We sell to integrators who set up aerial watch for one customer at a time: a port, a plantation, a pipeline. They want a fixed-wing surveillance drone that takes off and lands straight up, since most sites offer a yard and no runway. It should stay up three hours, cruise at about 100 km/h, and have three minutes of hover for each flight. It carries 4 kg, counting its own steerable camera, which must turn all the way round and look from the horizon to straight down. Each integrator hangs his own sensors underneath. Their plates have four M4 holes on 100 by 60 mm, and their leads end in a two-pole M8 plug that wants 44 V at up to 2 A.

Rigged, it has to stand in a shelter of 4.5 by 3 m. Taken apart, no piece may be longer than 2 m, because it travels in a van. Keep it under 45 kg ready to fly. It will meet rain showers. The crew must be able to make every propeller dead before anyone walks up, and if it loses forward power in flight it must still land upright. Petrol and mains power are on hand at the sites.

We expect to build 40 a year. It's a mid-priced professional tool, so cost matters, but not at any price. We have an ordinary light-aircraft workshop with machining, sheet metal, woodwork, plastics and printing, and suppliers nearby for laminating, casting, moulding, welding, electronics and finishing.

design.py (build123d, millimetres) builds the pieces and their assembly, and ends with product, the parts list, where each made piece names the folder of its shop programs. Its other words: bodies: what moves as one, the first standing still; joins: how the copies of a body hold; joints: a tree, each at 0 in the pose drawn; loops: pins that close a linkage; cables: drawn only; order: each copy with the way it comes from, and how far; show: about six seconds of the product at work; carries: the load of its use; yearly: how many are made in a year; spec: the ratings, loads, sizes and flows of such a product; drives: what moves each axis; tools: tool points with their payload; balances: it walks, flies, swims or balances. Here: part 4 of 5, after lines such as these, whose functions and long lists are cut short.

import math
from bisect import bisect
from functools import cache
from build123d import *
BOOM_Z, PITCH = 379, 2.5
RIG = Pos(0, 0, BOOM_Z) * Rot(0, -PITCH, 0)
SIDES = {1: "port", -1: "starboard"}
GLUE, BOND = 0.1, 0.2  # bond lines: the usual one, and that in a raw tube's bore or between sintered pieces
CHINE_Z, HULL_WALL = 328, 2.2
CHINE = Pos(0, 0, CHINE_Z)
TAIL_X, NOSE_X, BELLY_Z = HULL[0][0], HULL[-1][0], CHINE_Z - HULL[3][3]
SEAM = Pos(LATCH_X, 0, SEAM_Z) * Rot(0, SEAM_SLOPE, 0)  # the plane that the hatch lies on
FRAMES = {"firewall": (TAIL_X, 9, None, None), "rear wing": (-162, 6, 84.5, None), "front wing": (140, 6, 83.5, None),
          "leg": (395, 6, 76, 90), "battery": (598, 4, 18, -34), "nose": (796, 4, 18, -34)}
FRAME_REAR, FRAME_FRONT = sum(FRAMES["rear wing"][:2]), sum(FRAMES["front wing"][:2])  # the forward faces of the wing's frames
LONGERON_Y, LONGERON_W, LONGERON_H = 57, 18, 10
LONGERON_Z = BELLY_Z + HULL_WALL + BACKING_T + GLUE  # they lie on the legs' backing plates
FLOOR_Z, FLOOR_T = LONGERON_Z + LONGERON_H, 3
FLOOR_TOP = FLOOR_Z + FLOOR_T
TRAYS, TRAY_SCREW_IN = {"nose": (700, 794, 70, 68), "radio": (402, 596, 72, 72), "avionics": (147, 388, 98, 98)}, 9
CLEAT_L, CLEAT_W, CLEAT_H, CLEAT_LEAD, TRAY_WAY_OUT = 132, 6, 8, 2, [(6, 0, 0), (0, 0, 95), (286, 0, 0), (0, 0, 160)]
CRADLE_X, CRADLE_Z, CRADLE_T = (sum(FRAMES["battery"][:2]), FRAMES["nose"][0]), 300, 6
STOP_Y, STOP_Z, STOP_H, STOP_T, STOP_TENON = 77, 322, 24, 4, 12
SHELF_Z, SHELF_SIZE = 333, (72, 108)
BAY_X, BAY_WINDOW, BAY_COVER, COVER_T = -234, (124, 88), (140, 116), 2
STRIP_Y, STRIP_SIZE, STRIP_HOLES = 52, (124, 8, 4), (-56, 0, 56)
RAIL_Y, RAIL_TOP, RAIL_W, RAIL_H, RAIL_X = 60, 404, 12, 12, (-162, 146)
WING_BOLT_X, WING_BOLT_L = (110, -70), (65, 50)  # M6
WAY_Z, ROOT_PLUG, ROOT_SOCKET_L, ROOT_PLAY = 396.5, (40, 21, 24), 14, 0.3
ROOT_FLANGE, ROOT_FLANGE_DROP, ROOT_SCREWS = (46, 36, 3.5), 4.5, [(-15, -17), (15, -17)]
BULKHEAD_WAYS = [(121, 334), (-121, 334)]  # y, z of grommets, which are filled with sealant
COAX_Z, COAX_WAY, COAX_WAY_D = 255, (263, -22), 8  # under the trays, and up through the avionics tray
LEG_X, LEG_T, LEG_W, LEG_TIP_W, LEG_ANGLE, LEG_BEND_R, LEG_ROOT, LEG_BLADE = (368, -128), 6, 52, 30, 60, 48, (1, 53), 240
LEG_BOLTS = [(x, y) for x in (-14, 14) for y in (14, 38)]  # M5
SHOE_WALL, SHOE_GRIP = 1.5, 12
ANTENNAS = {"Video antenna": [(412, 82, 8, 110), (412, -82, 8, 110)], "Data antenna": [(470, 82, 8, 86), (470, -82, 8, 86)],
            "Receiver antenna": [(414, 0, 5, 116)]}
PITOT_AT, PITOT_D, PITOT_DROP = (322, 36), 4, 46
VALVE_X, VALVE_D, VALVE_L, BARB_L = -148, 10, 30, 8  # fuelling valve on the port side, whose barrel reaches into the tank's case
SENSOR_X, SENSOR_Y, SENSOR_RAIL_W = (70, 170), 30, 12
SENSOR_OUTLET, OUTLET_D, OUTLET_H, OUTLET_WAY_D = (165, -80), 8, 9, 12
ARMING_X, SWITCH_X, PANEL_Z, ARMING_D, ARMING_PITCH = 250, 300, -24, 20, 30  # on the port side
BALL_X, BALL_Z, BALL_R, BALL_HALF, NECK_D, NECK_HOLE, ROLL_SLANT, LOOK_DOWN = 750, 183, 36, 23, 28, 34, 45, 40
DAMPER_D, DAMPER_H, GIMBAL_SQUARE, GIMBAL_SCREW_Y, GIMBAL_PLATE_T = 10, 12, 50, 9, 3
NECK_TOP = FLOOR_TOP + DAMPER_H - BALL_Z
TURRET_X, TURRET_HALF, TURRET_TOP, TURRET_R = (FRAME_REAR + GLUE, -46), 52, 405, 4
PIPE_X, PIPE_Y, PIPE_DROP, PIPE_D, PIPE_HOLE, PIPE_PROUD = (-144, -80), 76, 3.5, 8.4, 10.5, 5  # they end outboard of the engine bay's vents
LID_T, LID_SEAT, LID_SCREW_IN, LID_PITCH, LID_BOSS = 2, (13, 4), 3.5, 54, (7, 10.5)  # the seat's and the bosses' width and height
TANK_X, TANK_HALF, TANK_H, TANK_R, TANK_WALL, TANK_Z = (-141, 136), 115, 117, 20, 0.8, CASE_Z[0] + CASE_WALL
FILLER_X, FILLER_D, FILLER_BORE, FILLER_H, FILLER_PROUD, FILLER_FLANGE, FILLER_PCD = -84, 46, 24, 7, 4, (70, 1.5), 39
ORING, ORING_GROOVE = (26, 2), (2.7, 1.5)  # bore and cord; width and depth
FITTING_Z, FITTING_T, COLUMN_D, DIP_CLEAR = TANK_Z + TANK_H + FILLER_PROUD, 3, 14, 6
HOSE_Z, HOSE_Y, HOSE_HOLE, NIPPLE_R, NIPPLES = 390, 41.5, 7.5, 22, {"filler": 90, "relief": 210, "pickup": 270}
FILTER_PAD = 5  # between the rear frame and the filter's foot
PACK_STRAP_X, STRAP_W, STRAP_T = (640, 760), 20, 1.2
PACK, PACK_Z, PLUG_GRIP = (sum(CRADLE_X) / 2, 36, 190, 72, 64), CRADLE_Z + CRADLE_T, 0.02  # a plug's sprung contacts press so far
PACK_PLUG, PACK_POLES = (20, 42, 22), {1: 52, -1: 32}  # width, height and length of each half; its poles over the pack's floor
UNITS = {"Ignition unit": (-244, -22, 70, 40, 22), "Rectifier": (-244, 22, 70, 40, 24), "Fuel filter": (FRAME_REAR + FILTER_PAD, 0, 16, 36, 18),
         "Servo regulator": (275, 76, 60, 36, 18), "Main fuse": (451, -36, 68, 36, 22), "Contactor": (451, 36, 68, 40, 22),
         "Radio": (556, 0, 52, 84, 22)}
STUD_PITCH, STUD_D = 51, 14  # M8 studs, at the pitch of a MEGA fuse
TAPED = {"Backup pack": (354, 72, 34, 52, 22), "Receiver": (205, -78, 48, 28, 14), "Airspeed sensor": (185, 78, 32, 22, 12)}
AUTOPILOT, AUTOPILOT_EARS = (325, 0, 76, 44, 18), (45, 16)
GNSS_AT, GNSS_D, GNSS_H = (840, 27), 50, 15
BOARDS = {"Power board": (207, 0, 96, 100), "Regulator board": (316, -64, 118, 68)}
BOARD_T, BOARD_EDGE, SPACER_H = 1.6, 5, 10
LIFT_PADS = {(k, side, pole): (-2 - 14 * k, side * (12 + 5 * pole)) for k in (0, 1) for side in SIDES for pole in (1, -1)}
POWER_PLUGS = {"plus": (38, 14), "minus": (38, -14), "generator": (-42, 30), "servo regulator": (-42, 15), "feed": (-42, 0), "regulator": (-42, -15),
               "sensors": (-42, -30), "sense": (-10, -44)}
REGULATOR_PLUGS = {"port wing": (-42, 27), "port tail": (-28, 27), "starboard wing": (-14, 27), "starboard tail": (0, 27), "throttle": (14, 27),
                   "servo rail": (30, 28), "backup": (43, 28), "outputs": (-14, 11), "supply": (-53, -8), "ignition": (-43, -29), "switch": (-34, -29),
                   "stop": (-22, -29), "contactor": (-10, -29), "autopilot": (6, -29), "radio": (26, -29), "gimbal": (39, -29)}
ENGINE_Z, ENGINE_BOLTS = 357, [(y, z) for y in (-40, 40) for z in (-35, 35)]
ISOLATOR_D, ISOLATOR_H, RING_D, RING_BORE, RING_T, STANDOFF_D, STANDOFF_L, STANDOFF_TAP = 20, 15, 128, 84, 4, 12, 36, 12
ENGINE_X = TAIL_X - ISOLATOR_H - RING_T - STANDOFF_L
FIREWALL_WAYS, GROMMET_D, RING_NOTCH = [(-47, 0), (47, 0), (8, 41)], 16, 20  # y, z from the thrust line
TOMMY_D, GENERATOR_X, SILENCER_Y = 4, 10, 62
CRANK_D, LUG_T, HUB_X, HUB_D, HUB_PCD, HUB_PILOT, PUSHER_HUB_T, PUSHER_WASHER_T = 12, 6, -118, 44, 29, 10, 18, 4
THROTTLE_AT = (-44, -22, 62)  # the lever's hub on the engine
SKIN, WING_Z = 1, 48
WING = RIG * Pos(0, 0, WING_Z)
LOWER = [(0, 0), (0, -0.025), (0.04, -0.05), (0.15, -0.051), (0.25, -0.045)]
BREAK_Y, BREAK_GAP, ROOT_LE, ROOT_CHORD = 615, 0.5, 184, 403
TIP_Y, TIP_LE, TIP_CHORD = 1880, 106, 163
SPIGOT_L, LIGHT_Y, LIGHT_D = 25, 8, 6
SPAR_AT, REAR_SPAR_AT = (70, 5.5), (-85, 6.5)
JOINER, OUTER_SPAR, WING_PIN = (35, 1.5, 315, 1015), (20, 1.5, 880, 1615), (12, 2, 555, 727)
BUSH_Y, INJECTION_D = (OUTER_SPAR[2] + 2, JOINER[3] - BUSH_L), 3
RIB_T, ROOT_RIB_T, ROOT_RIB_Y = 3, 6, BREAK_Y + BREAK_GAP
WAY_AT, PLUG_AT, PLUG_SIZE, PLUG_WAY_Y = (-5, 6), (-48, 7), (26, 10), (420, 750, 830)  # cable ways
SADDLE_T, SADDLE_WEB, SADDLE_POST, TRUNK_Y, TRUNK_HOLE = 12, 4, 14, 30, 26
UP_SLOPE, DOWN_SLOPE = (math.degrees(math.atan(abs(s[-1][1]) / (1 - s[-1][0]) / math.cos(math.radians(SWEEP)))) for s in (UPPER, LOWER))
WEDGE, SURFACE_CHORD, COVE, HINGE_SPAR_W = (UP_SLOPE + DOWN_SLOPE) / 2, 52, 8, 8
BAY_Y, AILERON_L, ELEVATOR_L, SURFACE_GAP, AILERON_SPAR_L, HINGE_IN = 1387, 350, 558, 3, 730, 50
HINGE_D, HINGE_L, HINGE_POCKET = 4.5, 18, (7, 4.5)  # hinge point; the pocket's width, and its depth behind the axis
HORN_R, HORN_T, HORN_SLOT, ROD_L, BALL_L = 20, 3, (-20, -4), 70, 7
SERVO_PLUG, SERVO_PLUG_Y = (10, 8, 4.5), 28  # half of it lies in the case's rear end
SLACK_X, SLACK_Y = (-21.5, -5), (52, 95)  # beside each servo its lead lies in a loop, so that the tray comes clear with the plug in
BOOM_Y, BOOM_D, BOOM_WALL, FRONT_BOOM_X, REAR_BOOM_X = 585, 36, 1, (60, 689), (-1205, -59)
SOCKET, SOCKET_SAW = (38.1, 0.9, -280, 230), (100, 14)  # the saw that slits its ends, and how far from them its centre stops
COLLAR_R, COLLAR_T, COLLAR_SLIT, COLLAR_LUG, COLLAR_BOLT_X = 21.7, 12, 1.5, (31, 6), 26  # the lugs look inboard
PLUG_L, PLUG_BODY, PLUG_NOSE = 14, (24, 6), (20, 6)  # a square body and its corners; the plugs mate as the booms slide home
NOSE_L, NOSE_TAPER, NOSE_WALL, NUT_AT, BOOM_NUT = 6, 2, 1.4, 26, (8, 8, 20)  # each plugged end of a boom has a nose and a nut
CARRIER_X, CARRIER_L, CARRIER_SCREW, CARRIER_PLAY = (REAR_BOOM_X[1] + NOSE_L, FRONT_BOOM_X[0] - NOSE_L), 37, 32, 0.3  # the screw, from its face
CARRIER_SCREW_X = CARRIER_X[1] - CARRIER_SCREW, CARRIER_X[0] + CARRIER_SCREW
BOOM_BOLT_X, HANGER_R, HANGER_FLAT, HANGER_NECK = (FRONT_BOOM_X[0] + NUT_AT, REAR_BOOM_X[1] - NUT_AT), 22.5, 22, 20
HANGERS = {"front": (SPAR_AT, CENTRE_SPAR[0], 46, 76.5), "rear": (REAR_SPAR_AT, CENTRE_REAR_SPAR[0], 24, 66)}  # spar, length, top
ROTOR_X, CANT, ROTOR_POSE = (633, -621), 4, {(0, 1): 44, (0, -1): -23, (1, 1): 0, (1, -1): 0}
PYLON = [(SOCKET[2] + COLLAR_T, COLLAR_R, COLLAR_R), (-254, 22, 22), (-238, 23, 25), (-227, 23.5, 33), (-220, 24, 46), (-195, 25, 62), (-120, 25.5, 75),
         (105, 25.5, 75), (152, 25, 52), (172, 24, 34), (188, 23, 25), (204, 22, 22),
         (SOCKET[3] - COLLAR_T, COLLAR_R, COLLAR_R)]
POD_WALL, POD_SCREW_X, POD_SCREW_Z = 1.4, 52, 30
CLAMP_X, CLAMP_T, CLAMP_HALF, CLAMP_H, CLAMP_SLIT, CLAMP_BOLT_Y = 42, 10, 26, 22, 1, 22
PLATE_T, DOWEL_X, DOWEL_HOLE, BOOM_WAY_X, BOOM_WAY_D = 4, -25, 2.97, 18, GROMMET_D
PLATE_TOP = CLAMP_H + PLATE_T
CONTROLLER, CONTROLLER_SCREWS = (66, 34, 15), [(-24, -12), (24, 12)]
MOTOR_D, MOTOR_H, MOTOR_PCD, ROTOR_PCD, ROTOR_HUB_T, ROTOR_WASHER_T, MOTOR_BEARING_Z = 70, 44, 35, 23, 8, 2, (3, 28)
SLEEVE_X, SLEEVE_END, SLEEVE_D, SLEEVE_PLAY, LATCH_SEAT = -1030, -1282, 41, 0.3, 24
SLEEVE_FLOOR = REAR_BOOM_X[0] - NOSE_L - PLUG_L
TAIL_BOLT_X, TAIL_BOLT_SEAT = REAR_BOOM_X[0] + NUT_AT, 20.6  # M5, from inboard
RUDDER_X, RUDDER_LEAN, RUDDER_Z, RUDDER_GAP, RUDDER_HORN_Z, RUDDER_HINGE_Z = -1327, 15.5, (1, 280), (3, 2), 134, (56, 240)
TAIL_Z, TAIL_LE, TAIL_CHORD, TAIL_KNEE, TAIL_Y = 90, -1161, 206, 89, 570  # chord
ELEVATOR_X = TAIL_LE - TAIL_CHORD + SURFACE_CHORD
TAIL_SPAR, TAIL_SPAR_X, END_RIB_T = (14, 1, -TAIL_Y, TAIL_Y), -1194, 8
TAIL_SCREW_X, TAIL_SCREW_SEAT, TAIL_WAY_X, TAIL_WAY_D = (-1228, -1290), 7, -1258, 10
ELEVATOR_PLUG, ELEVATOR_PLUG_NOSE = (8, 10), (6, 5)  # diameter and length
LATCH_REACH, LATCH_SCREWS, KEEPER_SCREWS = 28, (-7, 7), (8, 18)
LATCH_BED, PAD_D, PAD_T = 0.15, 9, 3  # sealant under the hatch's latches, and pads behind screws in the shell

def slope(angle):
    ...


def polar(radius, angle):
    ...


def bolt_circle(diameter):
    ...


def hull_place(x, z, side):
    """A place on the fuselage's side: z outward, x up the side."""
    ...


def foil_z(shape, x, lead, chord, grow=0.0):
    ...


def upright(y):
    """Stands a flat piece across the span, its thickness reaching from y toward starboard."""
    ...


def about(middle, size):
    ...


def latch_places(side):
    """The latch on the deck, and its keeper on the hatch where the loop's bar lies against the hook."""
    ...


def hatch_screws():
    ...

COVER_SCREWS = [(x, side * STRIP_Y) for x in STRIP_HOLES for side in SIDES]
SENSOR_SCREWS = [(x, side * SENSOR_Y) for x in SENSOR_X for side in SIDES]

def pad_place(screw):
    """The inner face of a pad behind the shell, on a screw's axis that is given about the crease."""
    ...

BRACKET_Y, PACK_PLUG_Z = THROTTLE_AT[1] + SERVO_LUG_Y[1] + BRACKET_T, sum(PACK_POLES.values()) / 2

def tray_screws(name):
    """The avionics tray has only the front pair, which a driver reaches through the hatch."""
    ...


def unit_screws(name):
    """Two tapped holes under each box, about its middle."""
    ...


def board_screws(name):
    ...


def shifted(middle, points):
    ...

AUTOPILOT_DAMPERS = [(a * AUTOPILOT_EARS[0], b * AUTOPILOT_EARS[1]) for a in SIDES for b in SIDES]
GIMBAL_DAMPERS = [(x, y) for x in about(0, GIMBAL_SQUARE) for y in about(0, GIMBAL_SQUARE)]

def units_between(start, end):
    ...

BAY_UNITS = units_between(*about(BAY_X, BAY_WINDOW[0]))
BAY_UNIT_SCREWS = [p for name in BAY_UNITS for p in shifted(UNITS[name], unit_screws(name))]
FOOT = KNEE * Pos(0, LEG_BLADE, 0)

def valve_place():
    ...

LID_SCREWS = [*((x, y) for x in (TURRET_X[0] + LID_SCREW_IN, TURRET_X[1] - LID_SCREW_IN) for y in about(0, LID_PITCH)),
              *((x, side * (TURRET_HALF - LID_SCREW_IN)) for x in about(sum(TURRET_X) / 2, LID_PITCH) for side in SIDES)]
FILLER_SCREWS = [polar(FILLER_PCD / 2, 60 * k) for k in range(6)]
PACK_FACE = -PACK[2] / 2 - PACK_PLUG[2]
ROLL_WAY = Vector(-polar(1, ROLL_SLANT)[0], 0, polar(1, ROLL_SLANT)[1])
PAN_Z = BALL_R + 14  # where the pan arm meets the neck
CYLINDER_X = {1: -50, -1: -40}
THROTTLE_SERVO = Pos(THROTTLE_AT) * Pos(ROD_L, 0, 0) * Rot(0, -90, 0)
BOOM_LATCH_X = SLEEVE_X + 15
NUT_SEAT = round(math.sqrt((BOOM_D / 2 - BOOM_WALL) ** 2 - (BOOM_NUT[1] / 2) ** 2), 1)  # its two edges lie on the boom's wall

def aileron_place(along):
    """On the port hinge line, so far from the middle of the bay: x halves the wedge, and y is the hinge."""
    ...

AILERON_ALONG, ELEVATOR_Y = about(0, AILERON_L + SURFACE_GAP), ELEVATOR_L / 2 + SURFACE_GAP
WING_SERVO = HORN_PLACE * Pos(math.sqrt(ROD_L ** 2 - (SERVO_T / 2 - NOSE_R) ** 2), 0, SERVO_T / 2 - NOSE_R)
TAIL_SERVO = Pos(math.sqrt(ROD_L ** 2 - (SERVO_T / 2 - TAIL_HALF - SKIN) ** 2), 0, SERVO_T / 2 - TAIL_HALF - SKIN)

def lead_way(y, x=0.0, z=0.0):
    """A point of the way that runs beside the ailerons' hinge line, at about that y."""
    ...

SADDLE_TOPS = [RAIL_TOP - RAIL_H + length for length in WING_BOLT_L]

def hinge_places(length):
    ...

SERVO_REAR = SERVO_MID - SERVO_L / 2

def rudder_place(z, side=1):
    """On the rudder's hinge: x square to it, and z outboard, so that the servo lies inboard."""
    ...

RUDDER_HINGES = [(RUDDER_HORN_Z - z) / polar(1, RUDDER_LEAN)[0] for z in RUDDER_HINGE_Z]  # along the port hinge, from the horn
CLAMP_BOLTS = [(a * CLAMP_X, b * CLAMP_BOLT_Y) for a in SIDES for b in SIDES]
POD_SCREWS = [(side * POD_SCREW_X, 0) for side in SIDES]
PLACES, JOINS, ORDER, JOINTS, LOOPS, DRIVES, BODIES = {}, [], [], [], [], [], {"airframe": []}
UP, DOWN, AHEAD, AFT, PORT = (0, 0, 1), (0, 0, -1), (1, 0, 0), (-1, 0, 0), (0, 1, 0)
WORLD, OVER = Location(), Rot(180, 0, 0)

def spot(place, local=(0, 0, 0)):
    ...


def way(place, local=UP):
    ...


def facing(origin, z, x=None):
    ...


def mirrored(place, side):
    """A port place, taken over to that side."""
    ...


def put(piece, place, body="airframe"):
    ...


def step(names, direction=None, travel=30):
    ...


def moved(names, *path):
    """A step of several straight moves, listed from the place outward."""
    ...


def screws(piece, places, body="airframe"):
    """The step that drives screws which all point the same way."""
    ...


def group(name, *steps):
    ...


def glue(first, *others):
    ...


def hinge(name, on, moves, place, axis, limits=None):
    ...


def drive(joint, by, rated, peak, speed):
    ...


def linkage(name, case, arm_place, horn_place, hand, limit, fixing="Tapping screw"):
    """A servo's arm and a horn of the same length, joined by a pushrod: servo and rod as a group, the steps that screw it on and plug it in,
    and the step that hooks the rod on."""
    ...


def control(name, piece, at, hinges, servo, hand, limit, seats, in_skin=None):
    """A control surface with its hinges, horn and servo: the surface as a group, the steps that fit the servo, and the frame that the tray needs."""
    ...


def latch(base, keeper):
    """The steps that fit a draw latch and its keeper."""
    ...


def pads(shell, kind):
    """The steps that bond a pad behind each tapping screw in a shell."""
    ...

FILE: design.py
def load_tray(name):
    """A tray with its equipment, as a group."""
    start, end = TRAYS[name][:2]
    tray, on_top = put(f"{name.title()} tray", Pos(0, 0, FLOOR_Z)), lambda p, up=0: Pos(p[0], p[1], FLOOR_TOP + up)
    steps, under = [step(tray)], []
    for piece in units_between(start, end):
        steps.append(step(put(piece, on_top(UNITS[piece])), UP))
        under += shifted(UNITS[piece], unit_screws(piece))
    stood = []  # what stands on spacers or dampers: piece, its middle, the feet's piece, their places, their height, its thickness
    if name == "avionics":
        stood = [(piece, size, "Spacer", shifted(size, board_screws(piece)), SPACER_H, BOARD_T) for piece, size in BOARDS.items()]
        stood.append(("Autopilot", AUTOPILOT, "Damper", shifted(AUTOPILOT, AUTOPILOT_DAMPERS), DAMPER_H, 3))
        boxes = [put(piece, on_top(size)) for piece, size in TAPED.items()]
        glue(tray, *boxes)  # double-sided foam tape
        steps.append(step(boxes, UP))
    if name == "nose":
        stood = [("Gimbal plate", (BALL_X, 0), "Damper", shifted((BALL_X, 0), GIMBAL_DAMPERS), DAMPER_H, GIMBAL_PLATE_T)]
    for _, _, foot, feet, *_ in stood:
        steps.append(step([put(foot, on_top(p)) for p in feet], UP))
        under += feet
    steps.append(screws("M3x8 button screw", [on_top(p, -FLOOR_T) * OVER for p in under]))
    for piece, middle, _, feet, high, thick in stood:
        steps += [step(put(piece, on_top(middle, high)), UP), screws(f"M3x{6 if thick < 2 else 8} button screw", [on_top(p, high + thick) for p in feet])]
    under_cradle = [(0, 0, 12), (FRAMES["battery"][0] - end - 4, 0, 0)] if name == "nose" else []
    way_out = TRAY_WAY_OUT if name == "avionics" else [*under_cradle, (0, 0, 200)]
    return [moved(group(name + " tray", *steps), *way_out), screws("Tray screw", [on_top(p) for p in tray_screws(name)])]


def load_bay_cover():
    """The engine's equipment comes down with its cover."""
    cover, on = put("Bay cover", Pos(BAY_X, 0, BELLY_Z - COVER_T)), lambda p: Pos(p[0], p[1], BELLY_Z - COVER_T) * OVER
    loaded = group("bay cover", step(cover), step([put(piece, Pos(*UNITS[piece][:2], BELLY_Z)) for piece in BAY_UNITS], UP),
                   screws("M3x6 button screw", [on(p) for p in BAY_UNIT_SCREWS]))
    return [step(loaded, DOWN, 40), screws("M3x8 button screw", [on(p) for p in shifted((BAY_X, 0), COVER_SCREWS)])]


def build_cradle(rear, front):
    """Floor, stops and shelf, tenoned into the two frames, as a group."""
    plate, shelf = put("Battery floor", Pos(0, 0, CRADLE_Z)), put("Receiver shelf", Pos(CRADLE_X[1], 0, SHELF_Z))
    stops = [put("Pack stop", Pos(PACK[0], 0, STOP_Z) * upright(side * STOP_Y + STOP_T / 2)) for side in SIDES]
    glue(rear, plate, *stops)
    glue(front, plate, shelf, *stops)
    return plate, shelf, group("cradle", step(rear), step([plate, *stops], AHEAD), step(front, AHEAD), step(shelf, AHEAD))


def fit_grommet(piece, place, wall):
    ring = put(piece, place)
    JOINS.append([ring, wall, "press"])
    return step(ring, way(place, DOWN), 14)


ENGINE = Pos(ENGINE_X, 0, ENGINE_Z)


def build_tank(belly, longerons, bulkhead):
    """The case and all that lies in it. Its lap, the valve's barrel and the screws through its walls are sealed with fuel-proof sealant."""
    tub, roof, valve = put("Tank tub", WORLD), put("Tank roof", WORLD), put("Fuelling valve", valve_place())
    glue(tub, roof, valve, *longerons)
    glue(valve, belly)
    neck, strainer = Pos(FILLER_X, 0, FITTING_Z), facing((UNITS["Fuel filter"][0], 0, HOSE_Z), AHEAD, UP)
    on_lid = lambda x, y: Pos(x, y, TURRET_TOP + LID_T)
    return [*(fit_grommet("Drain grommet", Pos(PIPE_X[1], side * PIPE_Y, BELLY_Z), belly) for side in SIDES),
            step(tub, UP, 200), step(valve, way(valve_place()), VALVE_L + BARB_L + 2),
            step([put("Tank", Pos(0, 0, TANK_Z)), put("Tank neck", neck)], UP, 200), step(roof, UP, 100),
            moved(put("Fuel filter", strainer), (12, 0, 0), (0, 0, 40)),
            screws("M3x16 button screw", [strainer * Pos(x, y, -FILTER_PAD - FRAMES["rear wing"][1]) * OVER for x, y in unit_screws("Fuel filter")]),
            fit_grommet("Hose grommet", facing((FRAMES["rear wing"][0], HOSE_Y, HOSE_Z), AHEAD), bulkhead),
            step(put("Neck seal", neck * Pos(0, 0, ORING[1] / 2 - ORING_GROOVE[1])), UP, 40), step(put("Fitting plate", neck), UP, 150),
            screws("M3x8 button screw", [neck * Pos(x, y, FITTING_T) for x, y in FILLER_SCREWS]),
            step(put("Lid gasket", WORLD), UP), step(put("Tank lid", WORLD), UP),
            screws("M4x10 button screw", [on_lid(FILLER_X, 0)]), screws("Tray screw", [on_lid(*p) for p in LID_SCREWS])]


def fit_root_connectors():
    """The sockets come in with the avionics tray's leads; the plugs are on the wing's, and are pushed in before it is set down."""
    places = [facing((FRAME_FRONT, side * TRUNK_Y, WAY_Z), AHEAD, PORT) for side in SIDES]
    return [moved([put("Root socket", at) for at in places], (150, 0, 0), (0, 0, 120)),
            screws("Tray screw", [at * Pos(x, y, ROOT_FLANGE[2]) for at in places for x, y in ROOT_SCREWS]),
            moved([put("Root plug", at) for at in places], (-20, 0, 0), (0, 0, 80))]


def build_fuselage():
    belly = put("Belly", CHINE)
    roots = [Pos(x, 0, BELLY_Z) * Rot(0, 0, turn) for x in LEG_X for turn in (0, 180)]
    backings = [put("Backing plate", Pos(x, 0, BELLY_Z + HULL_WALL)) for x in LEG_X]
    legs = [put("Leg", root) for root in roots]
    steps = [step(belly), step(backings, UP, 100), step(legs, DOWN),
             screws("M5x16 button screw", [root * Pos(x, y, -LEG_T) * OVER for root in roots for x, y in LEG_BOLTS])]
    for leg, root in zip(legs, roots):
        shoe = put("Shoe", root * FOOT)
        glue(shoe, leg)
        steps.append(step(shoe, way(root * FOOT, PORT), SHOE_GRIP + 3))
    rods = [(piece, Pos(x, y, BELLY_Z)) for piece, places in ANTENNAS.items() for x, y, *_ in places]
    pitot = put("Pitot", Pos(*PITOT_AT, BELLY_Z))
    glue(belly, pitot, *backings)
    steps += [step([pitot, *(put(*whip) for whip in rods)], DOWN), step([put("Antenna nut", at * Pos(0, 0, HULL_WALL)) for _, at in rods], UP, 100)]
    socket, switch = (CHINE * hull_place(x, PANEL_Z, 1) for x in (ARMING_X, SWITCH_X))
    arming = put("Arming socket", socket), put("Arming plug", socket)
    JOINS.append([*arming, "press"])  # its sprung contacts hold it, and a hand pulls it
    strips = [put("Nut strip", Pos(BAY_X, side * STRIP_Y, BELLY_Z + HULL_WALL)) for side in SIDES]
    bars, outlet = [put("Sensor rail", Pos(x, 0, BELLY_Z + HULL_WALL)) for x in SENSOR_X], Pos(*SENSOR_OUTLET, BELLY_Z)
    glue(belly, *strips, *bars)
    steps += [step(strips + bars, UP, 100), screws("M4x10 button screw", [Pos(x, y, BELLY_Z) * OVER for x, y in SENSOR_SCREWS]),
              step(put("Sensor socket", outlet), DOWN), step(put("Socket nut", outlet * Pos(0, 0, HULL_WALL)), UP, 100)]
    steps += [*pads(belly, "belly"), step(arming, way(socket)), screws("Tapping screw", [socket * Pos(0, y, 1) for y in about(0, ARMING_PITCH)]),
              step(put("Ignition switch", switch), way(switch, DOWN), 20), step(put("Switch nut", switch), way(switch), 18)]

    frames = {name: put("Firewall" if name == "firewall" else f"{name.capitalize()} frame", facing((size[0], 0, CHINE_Z), AHEAD, PORT))
              for name, size in FRAMES.items()}
    firewall, *rings = frames.values()
    longerons = [put("Longeron", Pos(0, side * LONGERON_Y, LONGERON_Z)) for side in SIDES]
    battery_floor, shelf, cradle = build_cradle(frames["battery"], frames["nose"])
    glue(belly, firewall, *rings)
    for longeron in longerons:
        glue(longeron, firewall, *rings, *backings, *bars)
    for backing, name in zip(backings, ("leg", "rear wing")):
        glue(backing, frames[name])
    bulkheads = []
    for where, ring in zip(("rear", "front"), rings):
        x = FRAMES[where + " wing"][0]
        fittings = [*(fit_grommet("Bulkhead grommet", facing((x, y, z), AHEAD), ring) for y, z in BULKHEAD_WAYS),
                    bonded_in(f"{where.title()} frame seal", Pos(x, 0, CHINE_Z), ring, UP, 10)]
        if where == "front":
            fittings.append(bonded_in("Tray cleat", Pos(FRAME_FRONT, 0, FLOOR_TOP + GLUE), ring, AHEAD, 10))
        bulkheads.append(group(where + " bulkhead", step(ring), *fittings))
    laps = [put(f"Chine strip {letter}", CHINE * turn) for letter in "ABCDE" for turn in (WORLD, OVER)]
    glue(belly, *laps)
    steps += [*(step(built, UP, 200) for built in (*bulkheads, rings[2], cradle)), step(longerons, AFT, 1130),
              *build_tank(belly, longerons, rings[0]), step(firewall, UP, 200), step(laps, UP, 200),
              *(fit_grommet("Firewall grommet", facing((TAIL_X, y, ENGINE_Z + z), AHEAD), firewall) for y, z in FIREWALL_WAYS)]

    def strapped(piece, places, z, *held):
        bands = [put(piece, Pos(x, 0, z)) for x in places]
        JOINS.extend([band, other, "tie"] for band in bands for other in held)  # drawn tight through a buckle, and laid back on itself
        return {"put": bands, "in_place": "tied"}

    rails = [put("Wing rail", Pos(0, side * RAIL_Y, RAIL_TOP)) for side in SIDES]
    for rail in rails:
        glue(rail, frames["rear wing"], frames["front wing"])
    steps += [step(rails, AHEAD, 330), *load_tray("nose"), *load_tray("radio")]

    ball = Pos(BALL_X, 0, BALL_Z)
    gimbal = [put("Gimbal neck", ball), put("Gimbal arm", ball, "pan arm"), put("Gimbal yoke", ball, "roll yoke"),
              put("Camera ball", ball * Rot(0, LOOK_DOWN, 0), "camera")]
    hinge("camera pan", "airframe", "pan arm", ball * Pos(0, 0, PAN_Z), UP)
    hinge("camera roll", "pan arm", "roll yoke", ball * Pos(ROLL_WAY * (BALL_R + 8)), ROLL_WAY, (-30, 30))
    hinge("camera tilt", "roll yoke", "camera", ball, PORT, (-20 - LOOK_DOWN, 90 - LOOK_DOWN))
    for k, (joint, rated) in enumerate((("camera pan", 0.1), ("camera roll", 0.08), ("camera tilt", 0.05))):
        drive(joint, gimbal[k:k + 2], rated, 2 * rated, 60)
    pucks = [put("Satellite receiver", Pos(GNSS_AT[0], side * GNSS_AT[1], SHELF_Z + FLOOR_T)) for side in SIDES]
    glue(shelf, *pucks)  # double-sided foam tape
    packs, plugs = ([put(piece, Pos(PACK[0], side * PACK[1], PACK_Z)) for side in SIDES] for piece in ("Pack", "Pack plug"))
    JOINS.extend([*pair, "press"] for pair in zip(plugs, packs))  # their sprung contacts hold them
    steps += [step(gimbal, DOWN, 60), screws("M3x8 button screw", [ball * Pos(0, y, NECK_TOP + GIMBAL_PLATE_T) for y in about(0, 2 * GIMBAL_SCREW_Y)]),
              step(pucks, UP)]

    mounts = [facing((TAIL_X, y, ENGINE_Z + z), AFT) for y, z in ENGINE_BOLTS]
    inboard = [at * Pos(0, 0, -FRAMES["firewall"][1]) * OVER for at in mounts]
    deck = put("Deck", CHINE)
    glue(deck, belly, firewall, frames["rear wing"], frames["front wing"], frames["leg"], *laps)
    coamings = [put(f"{where} coaming", CHINE) for where in ("Rear", "Front")]
    seats = [CHINE * pad_place(at) * Pos(0, 0, PAD_T) for at in hatch_screws()]
    inserts, seal = [put("Hatch insert", seat) for seat in seats], put("Hatch seal", CHINE)
    glue(coamings[0], *inserts)
    glue(deck, *coamings)
    glue(seal, *coamings)
    rimmed = group("deck", step(deck), *(step(length, way(SEAM, DOWN), 120) for length in coamings[::-1]), *pads(deck, "deck"),
                   *(step(insert, way(seat), 10) for insert, seat in zip(inserts, seats)), step(seal, way(SEAM), 60))
    bracket = put("Throttle bracket", ENGINE * Pos(THROTTLE_AT[0] + ROD_L, 0, THROTTLE_AT[2]) * upright(BRACKET_Y))
    glue(bracket, firewall)
    steps += [step([put("Isolator", at) for at in mounts], AFT), step([put("Washer", at) for at in inboard], AHEAD, 12),
              step([put("Lock nut", at * Pos(0, 0, 1)) for at in inboard], AHEAD, 12),
              step(bracket, AFT), step(rimmed, UP, 120), *load_bay_cover(), *load_tray("avionics"), *fit_root_connectors(),
              *(step(pack, UP, 200) for pack in packs), strapped("Pack strap", PACK_STRAP_X, PACK_Z, battery_floor, *packs),
              step(plugs, AFT, 18),
              step(put("Engine ring", facing((TAIL_X - ISOLATOR_H - RING_T, 0, ENGINE_Z), AHEAD, PORT)), AFT),
              step([put("Standoff", at * Pos(0, 0, ISOLATOR_H + RING_T)) for at in mounts], AFT)]
    return steps


def build_engine():
    forward = ENGINE * facing((0, 0, 0), AHEAD, PORT)
    lever_place = ENGINE * Pos(THROTTLE_AT) * Rot(0, 180, 0)
    generator = forward * Pos(0, 0, GENERATOR_X)
    parts = [put("Engine", ENGINE), put("Crankshaft", ENGINE, "pusher"), put("Generator stator", generator), put("Generator rotor", generator, "pusher"),
             put("Throttle lever", lever_place, "throttle"),
             *(put("Silencer", ENGINE * Pos(x, side * SILENCER_Y, 36) * Rot(0, 0, 90 - 90 * side)) for side, x in CYLINDER_X.items())]
    hinge("pusher", "airframe", "pusher", ENGINE * Pos(HUB_X / 2, 0, 0), AHEAD)
    drive("pusher", parts[:2], 4, 5.5, 45000)
    built, lugs, hook = linkage("throttle", ENGINE * THROTTLE_SERVO, lever_place * Pos(-ROD_L, 0, 0), lever_place, 1, 37.5, "M2x6 cap screw")
    hub = forward * Pos(0, 0, HUB_X - PUSHER_HUB_T)
    return [step(parts, AFT, 50), screws("M5x16 cap screw", [forward * Pos(y, z, -LUG_T) * OVER for y, z in ENGINE_BOLTS]),
            step(built, (0, -1, 0), 40), *lugs, hook,
            step(put("Pusher propeller", hub, "pusher"), AFT), step(put("Pusher washer", hub * OVER, "pusher"), AFT),
            screws("M5x35 cap screw", [hub * Pos(x, y, -PUSHER_WASHER_T) * OVER for x, y in bolt_circle(HUB_PCD)], "pusher")]


def spanwise(at, side=1, frame=WING):
    """A tube along the span."""
    return frame * facing((at[0], 0, at[1]), (0, side, 0), UP)


def boom_axis(side):
    return RIG * Pos(0, side * BOOM_Y, 0)


def lengthwise(side, turned_over=False):
    """A tube along a boom."""
    return boom_axis(side) * facing((0, 0, 0), AHEAD, DOWN if turned_over else UP)


def boom_end(k, side):
    """The end of a boom that lies in the wing's socket, z pointing into the boom and x away from its bolt; k = 2: the end that lies in the fin."""
    return boom_axis(side) * facing(((FRONT_BOOM_X[0], *REAR_BOOM_X[::-1])[k], 0, 0), AFT if k == 1 else AHEAD, (0, side, 0) if k == 2 else UP)


def boom_connector(k, side):
    """Where plug and receptacle meet. Each of the wing's four has its key at another quarter turn, so that a boom goes home only in its own place."""
    return boom_end(k, side) * Pos(0, 0, -NOSE_L) * Rot(0, 0, 90 * (2 * k + (side < 0)))


def boom_bolt(k, side):
    return screws("M5x16 button screw", [boom_end(k, side) * facing((-(TAIL_BOLT_SEAT if k == 2 else HANGER_FLAT), 0, NUT_AT), AFT)])


def collar_place(k, side):
    """At the mouth of a socket, with the lugs inboard and the screw's head below."""
    return boom_axis(side) * facing((PYLON[k - 1][0] + (0.5 - k) * COLLAR_T, 0, 0), (-side, 0, 0), (0, -side, 0))


def bonded_in(piece, place, seat, direction, travel):
    """The step that bonds a small piece into its seat."""
    half = put(piece, place)
    glue(half, seat)
    return step(half, way(place, direction), travel)


def build_centre_wing():
    lower, upper = put("Centre lower skin", WING), put("Centre upper skin", WING)
    core, ribs = put("Centre core", WING), [put("Centre rib", WING * upright(side * BREAK_Y + RIB_T * (side < 0))) for side in SIDES]
    saddles = [put("Wing saddle", upright(side * RAIL_Y + SADDLE_T / 2)) for side in SIDES]
    spars = put("Centre spar", spanwise(SPAR_AT)), put("Centre rear spar", spanwise(REAR_SPAR_AT))
    hangers = {side: [put(f"{name.title()} hanger", boom_axis(side) * facing((size[0][0], 0, 0), AHEAD, PORT)) for name, size in HANGERS.items()]
               for side in SIDES}
    glue(lower, upper, core, *ribs)
    glue(upper, core, *ribs)
    for k, spar in enumerate(spars):
        glue(spar, core, *ribs, *saddles, *(pair[k] for pair in hangers.values()))
    # The spars go in dry. The outer wings' screws then set them in length and turn, and thin epoxy is run into each seat through the core's windows
    steps = [step(lower), step(core, way(WING), 60), step(ribs, way(WING), 40), step(saddles, way(WING), 70),
             step(hangers[1] + hangers[-1], way(WING, DOWN), 60), step(spars, PORT, 1240)]
    for side, end_rib in zip(SIDES, ribs):
        socket = put("Wing socket", WING * facing((PLUG_AT[0], side * BREAK_Y, PLUG_AT[1]), (0, -side, 0), AHEAD))
        glue(socket, end_rib)
        trunk = WING * Pos(WAY_AT[0], side * TRUNK_Y, foil_z(LOWER, WAY_AT[0], ROOT_LE, ROOT_CHORD, SKIN)) * Rot(0, DOWN_SLOPE, 0)
        steps += [step(socket, (0, side, 0)), fit_grommet("Trunk grommet", trunk, lower)]
    steps.append(step(upper, way(WING), 50))
    for side in SIDES:
        pylons, socket = [put(f"{name.title()} pylon", boom_axis(side)) for name in HANGERS], put("Boom socket", lengthwise(side))
        glue(socket, *pylons, *hangers[side])
        glue(lower, *pylons)
        glue(*pylons)
        collars = [put("Socket collar", collar_place(k, side)) for k in (0, 1)]
        JOINS.extend([collar, socket, "clamp"] for collar in collars)
        steps += [*(step(pylon, way(RIG, DOWN), 80) for pylon in pylons), step(socket, way(RIG, AHEAD), 520)]
        for k, where in enumerate(HANGERS):  # a cord draws each receptacle's leads ahead of it, up through the socket's hole and along the core's cell
            at = boom_end(k, side) * Pos(0, 0, -NOSE_L)
            carrier = put("Receptacle carrier", at)
            loaded = group(f"{SIDES[side]} {where} receptacle", step(carrier), bonded_in("Boom receptacle", boom_connector(k, side), carrier, UP, 20))
            steps += [step(loaded, way(at), 270), screws("Tray screw", [boom_axis(side) * Pos(CARRIER_SCREW_X[k], 0, -SOCKET[0] / 2) * OVER]),
                      step(collars[k], way(at), 15)]
    return [{"put": [group("centre wing", *steps)], "path": [[-60, 0, 7], [0, 0, 80]]},
            *(screws(f"M6x{length} cap screw", [Pos(x, side * RAIL_Y, top) for side in SIDES]) for x, length, top in zip(WING_BOLT_X, WING_BOLT_L, SADDLE_TOPS))]


def build_outer_wing(side):
    name, out = SIDES[side], (0, side, 0)
    lower, upper = (put(f"{name.title()} {half} skin", WING) for half in ("lower", "upper"))
    rib, core = put("Outer rib A", WING * upright(side * ROOT_RIB_Y + ROOT_RIB_T * (side > 0))), put(f"{name.title()} core", WING)
    hinge_line = lambda along: WING * mirrored(aileron_place(along), side)
    rear = put("Aileron spar", hinge_line(0))
    joiner, spar, pin = put("Joiner", spanwise(SPAR_AT, side)), put("Outer spar", spanwise(SPAR_AT, side)), put("Wing pin", spanwise(REAR_SPAR_AT, side))
    bushes = [put(piece, spanwise(SPAR_AT, side) * Pos(0, 0, y)) for piece, y in zip(("Spar bush", "Collar bush"), BUSH_Y)]
    plug = put("Wing plug", WING * facing((PLUG_AT[0], side * ROOT_RIB_Y, PLUG_AT[1]), out, AHEAD))
    winglet = put(f"{name.title()} winglet", WING * Pos(0, side * TIP_Y, 0))
    light = put(f"{name.title()} light", WING * facing((TIP_LE - 1, side * (TIP_Y + LIGHT_Y), 1), AHEAD))
    glue(lower, upper)
    for half in (lower, upper):
        glue(half, rib, core, rear, winglet)
    glue(joiner, rib, core, *bushes)
    glue(spar, core, *bushes)
    glue(pin, rib, core)
    glue(plug, rib)
    glue(light, winglet)
    flaps = [control(f"{name} {where} aileron", "Aileron", hinge_line(along), hinge_places(AILERON_L), WING_SERVO, side, 20, (rear, rear), lower)
             for where, along in zip(("inner", "outer"), AILERON_ALONG)]
    # The spar is bonded into the joiner on the bench, from its outer end, and the two go into the core as one
    bushed = group(f"{name} spar", step(spar), *(step(ring, (0, -side, 0), 140) for ring in bushes[::-1]))
    joined = group(f"{name} joiner", step(joiner), step(bushed, out, 140),
                   bonded_in("Joiner nose", spanwise(SPAR_AT, side) * Pos(0, 0, JOINER[2]), joiner, DOWN, 15))
    steps = [step(lower), step([rib, rear], way(WING), 40), step([ring for *_, ring in flaps], way(WING), 40), step(core, way(WING), 60),
             step([pin, plug], (0, -side, 0), 120), step(joined, (0, -side, 0), 1010),
             step(winglet, way(WING), 30), step(upper, way(WING), 50), step(light, way(WING, AHEAD), 15)]
    for hung, fitting, _ in flaps:
        steps += [step(hung, way(hinge_line(0), AFT), 80), *fitting]
    return [step(group(f"{name} wing", *steps), out, 320),
            screws("M5x55 button screw", [boom_axis(side) * Pos(SPAR_AT[0], 0, HANGERS["front"][3])])]


def pod_place(k, side):
    return boom_axis(side) * Pos(ROTOR_X[k], 0, 0) * Rot(-CANT * side, 0, 0)


def build_boom(k, side):
    """A boom with its lift drive and pod. Diagonal rotors turn the same way."""
    where, pod = ("front", "rear")[k], pod_place(k, side)
    name, up, down = f"{SIDES[side]} {where} rotor", way(pod), way(pod, DOWN)
    boom = put(f"{where.title()} boom", lengthwise(side, side < 0))
    clamps = [put("Boom clamp", pod * facing((x, 0, 0), AHEAD, PORT)) for x in about(0, 2 * CLAMP_X)]
    JOINS.extend([clamp, boom, "clamp"] for clamp in clamps)

    base = pod * Pos(0, 0, PLATE_TOP)
    turning = base * Rot(0, 0, ROTOR_POSE[k, side])
    motor = [put("Motor stator", base), put("Motor bell", turning, name), *(put("Motor bearing", base * Pos(0, 0, z)) for z in MOTOR_BEARING_Z)]
    plate, dowel = put("Motor plate", pod * Pos(0, 0, CLAMP_H)), put("Dowel", base * Pos(DOWEL_X, 0, 0) * OVER)
    JOINS.append([dowel, plate, "press"])
    hinge(name, "airframe", name, base * Pos(0, 0, MOTOR_H / 2), UP)
    drive(name, motor[:2], 4, 6, 33000)
    mount = group(name + " mount", step(plate), step(dowel, down, 8), step(motor, up),
                  screws("M4x10 button screw", [pod * Pos(x, y, CLAMP_H) * OVER for x, y in bolt_circle(MOTOR_PCD)]))
    cooled = group(name + " controller", step(put("Cooling plate", pod * Pos(0, 0, -PLATE_TOP))), step(put("Speed controller", pod * Pos(0, 0, -PLATE_TOP)), down),
                   screws("M3x8 button screw", [pod * Pos(x, y, -CLAMP_H) for x, y in CONTROLLER_SCREWS]))
    hub = turning * Pos(0, 0, MOTOR_H)
    wired = []
    for piece, end in (("Boom plug", k), ("Tail plug", 2))[:k + 1]:
        at = boom_end(end, side)
        nose = put("Boom nose", at)
        glue(nose, boom)
        loaded = group(f"{name} {piece.lower()}", step(nose), bonded_in("Boom nut", at * Pos(-NUT_SEAT, 0, NUT_AT), nose, AFT, 12),
                       bonded_in(piece, boom_connector(end, side), nose, DOWN, 20))
        wired.append(step(loaded, way(at, DOWN), 45))
    wired += [fit_grommet("Boom grommet", boom_axis(side) * facing((ROTOR_X[k] + BOOM_WAY_X, out * BOOM_D / 2, 0), (0, -out, 0)), boom) for out in SIDES]
    built = group(f"{SIDES[side]} {where} boom", step(boom), step(clamps, way(RIG, AHEAD), 620 if k else 110), *wired, step(mount, up), step(cooled, down),
                  screws("M3x55 cap screw", [base * Pos(x, y, 0) for x, y in CLAMP_BOLTS]),
                  step(put(f"{where.title()} pod bottom", pod), down, 50), screws("M3x8 button screw", [pod * OVER * Pos(x, y, POD_SCREW_Z) for x, y in POD_SCREWS]),
                  step(put(f"{where.title()} pod top", pod), up, 80), screws("M3x8 button screw", [pod * Pos(x, y, POD_SCREW_Z) for x, y in POD_SCREWS]),
                  step(put("Left rotor" if (side > 0) == (k > 0) else "Right rotor", hub, name), up),
                  step(put("Rotor washer", hub * Pos(0, 0, ROTOR_HUB_T), name), up),
                  screws("M3x16 button screw", [hub * Pos(x, y, ROTOR_HUB_T + ROTOR_WASHER_T) for x, y in bolt_circle(ROTOR_PCD)], name))
    return [step(built, way(RIG, (AHEAD, AFT)[k]), 240), boom_bolt(k, side),
            screws("M4x12 button screw", [collar_place(k, side) * facing((COLLAR_BOLT_X, -COLLAR_LUG[1], 0), (0, -1, 0))])]


TAIL = RIG * Pos(0, 0, TAIL_Z)

def build_tail():
    lower, upper = put("Tail lower skin", TAIL), put("Tail upper skin", TAIL)
    core, ribs = put("Tail core", TAIL), [put("Tail end rib", TAIL * upright(side * TAIL_Y + END_RIB_T * (side < 0))) for side in SIDES]
    spar, rear = put("Tail spar", spanwise((TAIL_SPAR_X, 0), 1, TAIL)), put("Elevator spar", TAIL * Pos(ELEVATOR_X, 0, 0))
    glue(lower, upper, core, rear, *ribs)
    glue(upper, core, rear, *ribs)
    glue(spar, core, *ribs)
    glue(rear, *ribs)
    flaps = [control(f"{name} elevator", "Elevator", TAIL * Pos(ELEVATOR_X, side * ELEVATOR_Y, 0), hinge_places(ELEVATOR_L), TAIL_SERVO, side, 25,
                     (rear, rear), lower)
             for side, name in SIDES.items()]
    steps = [step(lower), step(rear, way(TAIL)), step([*ribs, *(ring for *_, ring in flaps)], way(TAIL))]
    ends = {side: spanwise((TAIL_WAY_X, 0), side, TAIL) * Pos(0, 0, TAIL_Y) for side in SIDES}
    steps += [bonded_in("Elevator socket", ends[side], end_rib, UP, 12) for side, end_rib in zip(SIDES, ribs)]
    steps += [step(core, way(TAIL)), step(spar, PORT, 1150), step(upper, way(TAIL))]
    for hung, fitting, _ in flaps:
        steps += [step(hung, way(TAIL, AFT), 80), *fitting]
    latches = []
    for side, name in SIDES.items():
        axis = boom_axis(side)
        fin, tip, at = put(f"{name.title()} fin", axis), put("Fin tip", axis), axis * mirrored(rudder_place(RUDDER_HORN_Z), side)
        glue(fin, tip)
        hung, fitting, _ = control(f"{name} rudder", f"{name.title()} rudder", at, [side * y for y in RUDDER_HINGES], TAIL_SERVO, -side, 25, (fin, tip))
        built = group(f"{name} fin", step(fin), step(tip, way(axis), 10), bonded_in("Tail receptacle", boom_connector(2, side), fin, UP, 200),
                      {"put": [hung], "path": [way(at, (COVE - HINGE_L - 0.3, 0, 0)), way(axis, (-80, 0, 0))]}, *fitting)
        steps += [step(put("Elevator plug", ends[side]), (0, side, 0), 8), step(built, (0, side, 0), 40),
                  screws("M4x30 button screw", [axis * facing((x, side * TAIL_SCREW_SEAT, TAIL_Z), (0, side, 0)) for x in TAIL_SCREW_X])]
        seat = axis * facing((BOOM_LATCH_X, 0, 0), (0, side, 0), AFT)
        latches += [boom_bolt(2, side), bonded_in("Latch saddle", seat, f"Rear boom-{1 + (side < 0)}", UP, 12),
                    *latch(*(seat * Pos(x, 0, LATCH_SEAT) for x in (0, LATCH_REACH)))]
    return [step(group("tail", *steps), way(RIG, AFT), 205), *latches]


def build_hatch():
    hatch = put("Hatch", CHINE * SEAM)
    return [step(group("hatch", step(hatch), *pads(hatch, "hatch")), way(SEAM), 100), *(screws("M3x8 button screw", [CHINE * at]) for at in hatch_screws()),
            *(fitting for side in SIDES for fitting in latch(*(CHINE * place * Pos(0, 0, LATCH_BED) for place in latch_places(side))))]


MAIN_STEPS = [*build_fuselage(), *build_engine(), *build_centre_wing(), *(s for k in (0, 1) for side in SIDES for s in build_boom(k, side)),
              *build_tail(), *(s for side in SIDES for s in build_outer_wing(side)), *build_hatch()]


# Cables and hoses
# The servos' leads are drawn with their slack, and the others taut. Those to the wing's root plugs, to the bay cover and to the tank's fitting plate
# have 100 of slack, the bundles in wing and sockets run in braided sleeving, and each hose is wired on its barb

CABLES = []
RED, SHEATH, SIGNAL, HOSE = "#b02820 rubber", "black rubber", "#d8d8d0 plastic", "#d8c040 rubber"
POLES, HEATPROOF = {1: RED, -1: SHEATH}, "black silicone"
MAIN_D, LIFT_D, MAIN_POLES = 11.5, 4.5, {1: "#b02820 silicone", -1: HEATPROOF}  # 35 mm2 and 10 AWG
BOARD_TOP, SOCKET_H = FLOOR_TOP + SPACER_H + BOARD_T, 10
SOCKET_Z = FLOOR_TOP + SOCKET_H


def cable(d, finish, *corners):
    """Straight runs between the corners, with bends of a good three diameters."""
    corners = [Vector(tuple(c)) for c in corners]
    ways = [(b - a).normalized() for a, b in zip(corners, corners[1:])]
    points = [(corners[0], ways[0])]
    for corner, before, after in zip(corners[1:], ways, ways[1:]):
        reach = max(3.05 * d * slope(before.get_angle(after) / 2), 1)
        points += [(corner - before * reach, before), (corner + after * reach, after)]
    points.append((corners[-1], ways[-1]))
    kept = [p for p, q in zip(points, points[1:]) if (q[0] - p[0]).dot(p[1]) > 1] + points[-1:]
    CABLES.append({"d": d, "finish": finish, "through": [["airframe", [round(v, 2) for v in at], [round(v, 4) for v in along]] for at, along in kept]})


def rising(at, z):
    """From a socket that looks up, to that height."""
    return [at, (at[0], at[1], z)]


def plug(board, place):
    return (*shifted(BOARDS[board], [place])[0], BOARD_TOP)


def power_plug(name):
    return plug("Power board", POWER_PLUGS[name])


def regulator_plug(name):
    return plug("Regulator board", REGULATOR_PLUGS[name])


def autopilot_plug(end, row, half):
    return AUTOPILOT[0] + 29 * end + 2.5 * half, AUTOPILOT[1] + 13 * row, FLOOR_TOP + DAMPER_H + AUTOPILOT[4] - 5


def top_plug(name, y=0):
    x, middle, length, _, height = TAPED[name]
    return x + length / 2 - 7, middle + y, FLOOR_TOP + height - 4


def end_plug(name, end, y, out):
    """From the socket in one end of a box, so far out."""
    x, middle, length = UNITS[name][:3]
    return [(x + end * (length / 2 + reach), middle + y, BELLY_Z + SOCKET_H if name in BAY_UNITS else SOCKET_Z) for reach in (-4, out)]


def jumper(d, finish, start, end, z):
    cable(d, finish, *rising(start, z), *rising(end, z)[::-1])


def to_wing(d, finish, start, side, x, y):
    """Lays a lead from the avionics to the root socket, and gives its way on from the root plug into the wing; x and y are its place in the bundle."""
    z, turn = WAY_Z + x, spot(WING, (WAY_AT[0] + x, side * (TRUNK_Y + y), WAY_AT[1] - y))
    crossing = rising(start, z)
    if start[1] < -TRUNK_Y:  # the servo buses cross above and below the other leads
        high = z + (20 if side > 0 else 12) * (-1 if x else 1)
        crossing = [*rising(start, high), (start[0] - (18 if side < 0 else 10), turn[1], high), (212, turn[1], high), (188, turn[1], z)]
    cable(d, finish, *crossing, *((FRAME_FRONT + ROOT_SOCKET_L + ahead, turn[1], z) for ahead in (8, 0)))
    return [(FRAME_FRONT - ROOT_PLUG[2], turn[1], z), (turn[0] + (turn[2] - z) * slope(PITCH), turn[1], z), turn]


def to_boom(d, finish, start, side, k, x, y):
    """Lays a lead on through the wing and down to a boom's receptacle, and gives the point where it leaves the boom's plug."""
    down = [spot(WING, (WAY_AT[0] + x, side * (BOOM_Y - y), high)) for high in (WAY_AT[1] - y, abs(x) - WING_Z)]
    before, after = (spot(boom_axis(side), (CARRIER_X[1 - k] + (1 - 2 * k) * along, -side * y, abs(x))) for along in (-PLUG_L, PLUG_L))
    cable(d, finish, *to_wing(d, finish, start, side, x, y), *down, before)
    return after


def wire_lift(k, side):
    ahead, pod, axis, lead_z = 1 - 2 * k, pod_place(k, side), boom_axis(side), -PLATE_TOP - 5
    leads = [(LIFT_D, colour, plug("Power board", LIFT_PADS[k, side, pole]), 3, 5.3 * pole, 0) for pole, colour in POLES.items()]
    leads.append((2, SIGNAL, autopilot_plug(-1, side, ahead), 7.5, 4, 4.5))
    for d, colour, start, x, y, on in leads:
        out, hole, high = -side * math.copysign(1, y), BOOM_WAY_X + ahead * on, 0.6 * on - 0.5
        cable(d, colour, to_boom(d, colour, start, side, k, ahead * x, y), spot(axis, (ROTOR_X[k] - 90 * ahead, -side * y, x)),
              *(spot(pod, (hole, out * u, v)) for u, v in ((abs(y), high), (34, high), (34, lead_z), (CONTROLLER[1] / 2, lead_z))))
    for d, x in ((LIFT_D, -26), (LIFT_D, -21), (LIFT_D, -16), (2, -11)):  # three phases, and the three-core lead of the Hall sensor in the motor's base
        cable(d, HEATPROOF, *(spot(pod, (x, u, v)) for u, v in ((CONTROLLER[1] / 2, lead_z), (36, lead_z), (39, PLATE_TOP + 2.5),
                                                                (min(math.sqrt(31 ** 2 - x * x), 24), PLATE_TOP + 2.5))))


def to_servo(hand=1):
    """The last bend of a servo's lead, into its plug."""
    return [(x, hand * SERVO_PLUG_Y, 0) for x in (SLACK_X[0], SERVO_REAR - SERVO_PLUG[0] / 2)]


def wire_wing(side):
    """Each servo and the light have a lead of their own from the wing's plug."""
    wing = lambda x, y, z: spot(WING, (x, side * y, z))
    cable(4, SHEATH, *to_wing(4, SHEATH, regulator_plug(SIDES[side] + " wing"), side, 0, 0), wing(WAY_AT[0], PLUG_WAY_Y[0] + 20, WAY_AT[1]),
          *(wing(PLUG_AT[0], BREAK_Y - y, PLUG_AT[1]) for y in (80, 14)))
    from_plug = lambda x, z: [*(wing(PLUG_AT[0] + x, y, PLUG_AT[1] + z) for y in (ROOT_RIB_Y + 12, PLUG_WAY_Y[1])), wing(*lead_way(PLUG_WAY_Y[2], x, z))]
    (rear, ahead), (near, far) = SLACK_X, SLACK_Y
    loop = [(ahead, far, 3), (ahead, near + 20, 0), (rear, near, 0), *to_servo()]
    for along, z in zip(AILERON_ALONG, (-1.4, 1.4)):
        cable(2.5, SHEATH, *from_plug(1.4, z), wing(*lead_way(BAY_Y + along + far, 1.4, z)),
              *(wing(*spot(aileron_place(along) * WING_SERVO, p)) for p in loop))
    cable(2, SIGNAL, *from_plug(-1.4, 0), wing(*lead_way(TIP_Y - 20, -1.4)), *(wing(TIP_LE - x, TIP_Y + LIGHT_Y, 1) for x in (40, 7)))


def wire_tail(side):
    """From the fin's receptacle one lead goes to the rudder's servo, and one to the elevator's plug; each has a loop of slack in the hollow fin."""
    boom = lambda x, y, z: spot(boom_axis(side), (x, side * y, z))
    rudder = lambda p: boom(*spot(rudder_place(RUDDER_HORN_Z) * TAIL_SERVO, p))
    tail = lambda x, y, z=0: spot(TAIL, (x, side * y, z))
    riser, (rear, ahead), (near, far) = SLEEVE_FLOOR - 16, SLACK_X, SLACK_Y
    cable(4, SHEATH, to_boom(4, SHEATH, regulator_plug(SIDES[side] + " tail"), side, 1, -7.6, -4.5), boom(SLEEVE_FLOOR + 2 * PLUG_L, 4.5, 7.6))
    cable(2.5, SHEATH, boom(SLEEVE_FLOOR, 0, 2), boom(riser + 2, 0, 2), boom(riser + 2, 0, 40), boom(riser + 2, 4, 160), boom(riser + 26, 2, 160),
          boom(riser + 26, -3, TAIL_Z + 22), *(rudder(p) for p in [(rear, SERVO_PLUG_Y, 0), *to_servo(-1)]))
    cable(2.5, SHEATH, boom(SLEEVE_FLOOR, 0, -2), boom(riser - 2, 0, -2), boom(riser - 2, 0, 45), boom(TAIL_WAY_X - 50, 0, 45),
          boom(TAIL_WAY_X - 50, 3, TAIL_Z - 22), boom(TAIL_WAY_X, 3, TAIL_Z - 22), boom(TAIL_WAY_X, 3, TAIL_Z), tail(TAIL_WAY_X, TAIL_Y + ELEVATOR_PLUG[1]))
    loop = [(rear, far + 20, 5), (rear, near + 10, 5), (ahead, near + 10, 3), (ahead, far + 10, 2), (rear, far + 10, 0), *to_servo()]
    cable(2.5, SHEATH, tail(TAIL_WAY_X, TAIL_Y - END_RIB_T), tail(TAIL_WAY_X, ELEVATOR_Y + 2 * far),
          *(tail(*spot(Pos(ELEVATOR_X, ELEVATOR_Y, 0) * TAIL_SERVO, p)) for p in loop))


def autopilot_flank(side, out, x=0):
    """From the socket in one flank of the autopilot, so far out."""
    return [(AUTOPILOT[0] + x, AUTOPILOT[1] + side * (AUTOPILOT[3] / 2 + reach), FLOOR_TOP + DAMPER_H + SOCKET_H) for reach in (-4, out)]


def wire_packs():
    """The starboard pack's plus > fuse > contactor > power board, and back to the port pack's minus."""
    back = PACK[0] + PACK_FACE - PACK_PLUG[2]
    pole = lambda side, sign, out=0: (back - out, side * PACK[1], PACK_Z + PACK_POLES[sign])
    stud = lambda name, end: (UNITS[name][0] + end * STUD_PITCH / 2, UNITS[name][1], FLOOR_TOP + UNITS[name][4])
    cable(MAIN_D, MAIN_POLES[-1], pole(-1, -1), pole(-1, -1, 37), pole(1, 1, 37), pole(1, 1))
    cable(MAIN_D, MAIN_POLES[1], pole(-1, 1), *rising(stud("Main fuse", -1), pole(-1, 1)[2])[::-1])
    jumper(MAIN_D, MAIN_POLES[1], stud("Main fuse", 1), stud("Contactor", 1), 322)
    jumper(MAIN_D, MAIN_POLES[1], stud("Contactor", -1), power_plug("plus"), 324)
    cable(MAIN_D, MAIN_POLES[-1], pole(1, -1), pole(1, -1, 110), (305, 42, 346), *rising(power_plug("minus"), 346)[::-1])
    socket = end_plug("Main fuse", -1, 0, 12)
    cable(4, RED, socket[0], *rising(socket[1], 334), (370, -25, 334), (185, -25, 334), *rising(power_plug("feed"), 334)[::-1])
    socket = end_plug("Contactor", -1, 0, 12)
    cable(3, SHEATH, socket[0], *rising(socket[1], 304), (396, -80, 312), (330, -85, 312), *rising(regulator_plug("contactor"), 312)[::-1])
    # Both packs report their cells and temperature through the signal poles of their plugs
    signal = lambda side, y, out=0: (back - out, side * PACK[1] + y, PACK_Z + PACK_PLUG_Z)
    cable(2.5, SIGNAL, signal(-1, 7), signal(-1, 7, 9), signal(1, -7, 9), signal(1, -7))
    cable(2.5, SIGNAL, signal(1, 7), signal(1, 7, 9), (500, 56, 348), *rising(autopilot_plug(1, 1, -1), 356)[::-1])


def wire_avionics():
    panel = lambda x, along, depth: spot(CHINE * hull_place(x, PANEL_Z, 1), (0, along, -depth))
    jumper(4, SHEATH, power_plug("regulator"), regulator_plug("supply"), 305)
    jumper(4, SHEATH, power_plug("sensors"), (*SENSOR_OUTLET, BELLY_Z + OUTLET_H), 303)
    for end, to, z in ((-1, power_plug("servo regulator"), 303), (1, regulator_plug("servo rail"), 359)):
        socket = end_plug("Servo regulator", end, 0, 24)
        cable(4, SHEATH, socket[0], *rising(socket[1], z), *rising(to, z)[::-1])
    for x, depth, name, lane, z in ((SWITCH_X, 18, "switch", 309, 364), (ARMING_X, 22, "stop", 260, 357)):
        cable(3, SHEATH, panel(x, 0, depth), panel(x, 0, 40), (lane, 60, z), (lane, -56, z), *rising(regulator_plug(name), z)[::-1])
    jumper(4, SHEATH, top_plug("Backup pack"), regulator_plug("backup"), 368)
    flank = autopilot_flank(-1, 10, -10)
    cable(3.5, SIGNAL, flank[0], *rising(flank[1], 315), *rising(regulator_plug("outputs"), 315)[::-1])
    cable(3, SIGNAL, *rising(autopilot_plug(1, -1, -1), 322), (338, -34, 322), *rising(regulator_plug("autopilot"), 322)[::-1])
    jumper(2, SIGNAL, autopilot_plug(-1, 0, -1), power_plug("sense"), 312)
    jumper(2, SIGNAL, autopilot_plug(-1, 0, 1), top_plug("Airspeed sensor"), 335)
    cable(3, SIGNAL, *rising(autopilot_plug(1, 0, -1), 326), (285, -22, 326), *rising(top_plug("Receiver"), 326)[::-1])
    sensor = TAPED["Airspeed sensor"]
    cable(3, HOSE, *rising((*PITOT_AT, BELLY_Z + 8), 292), (262, PITOT_AT[1] + 14, 292), (234, 88, 292), (228, 84, FLOOR_TOP + 6),
          (sensor[0] + sensor[2] / 2, 84, FLOOR_TOP + 6))
    x, y = ANTENNAS["Receiver antenna"][0][:2]
    cable(1.8, SHEATH, *rising((x, y, BELLY_Z + 8), COAX_Z), (380, y, COAX_Z), *rising((*COAX_WAY, COAX_Z), 298), *rising(top_plug("Receiver", 4), 298)[::-1])


def wire_nose():
    def to_radio(side, lane):
        """Beside the tray, and in behind the radio."""
        x, y = UNITS["Radio"][0] - 64 + 8 * lane, 82 + 6 * lane
        return [(x, side * y, SOCKET_Z), (x, side * (4 + 6.5 * lane), SOCKET_Z), end_plug("Radio", -1, side * (4 + 6.5 * lane), 0)[0]]

    for lane, name in enumerate(("Data antenna", "Video antenna")):
        for x, y, *_ in ANTENNAS[name]:
            side = math.copysign(1, y)
            cable(2.5, SHEATH, *rising((x, y, BELLY_Z + 8), SOCKET_Z), *[(x + 30, side * 88, SOCKET_Z)] * lane, *to_radio(side, lane))
    cable(3, SHEATH, *rising(regulator_plug("radio"), 306), (390, -100, 306), (450, -94, SOCKET_Z), *to_radio(-1, 2))
    cable(3, SIGNAL, *rising(autopilot_plug(1, 1, 1), 312), (400, 94, 312), (450, 94, SOCKET_Z), *to_radio(1, 2))
    neck = lambda y: rising((BALL_X, y, BALL_Z + NECK_TOP), CRADLE_Z - 11)[::-1]
    cable(3, SHEATH, *rising(regulator_plug("gimbal"), 298), (540, -84, 298), (590, -70, CRADLE_Z - 11), *neck(-1.7))
    cable(3, SIGNAL, *end_plug("Radio", 1, 0, 8), (620, 1.7, CRADLE_Z - 11), *neck(1.7))
    for side, start in zip(SIDES, (autopilot_plug(1, 0, 1), autopilot_plug(1, -1, 1))):
        x, y = polar(GNSS_D / 2, 135)
        cable(2.5, SIGNAL, *rising(start, 376), (430, side * 80, 376), (CRADLE_X[0] - 12, side * 80, 352), (CRADLE_X[1] + 10, side * 80, 352),
              (GNSS_AT[0] + x, side * (GNSS_AT[1] + y), SHELF_Z + FLOOR_T + 7))
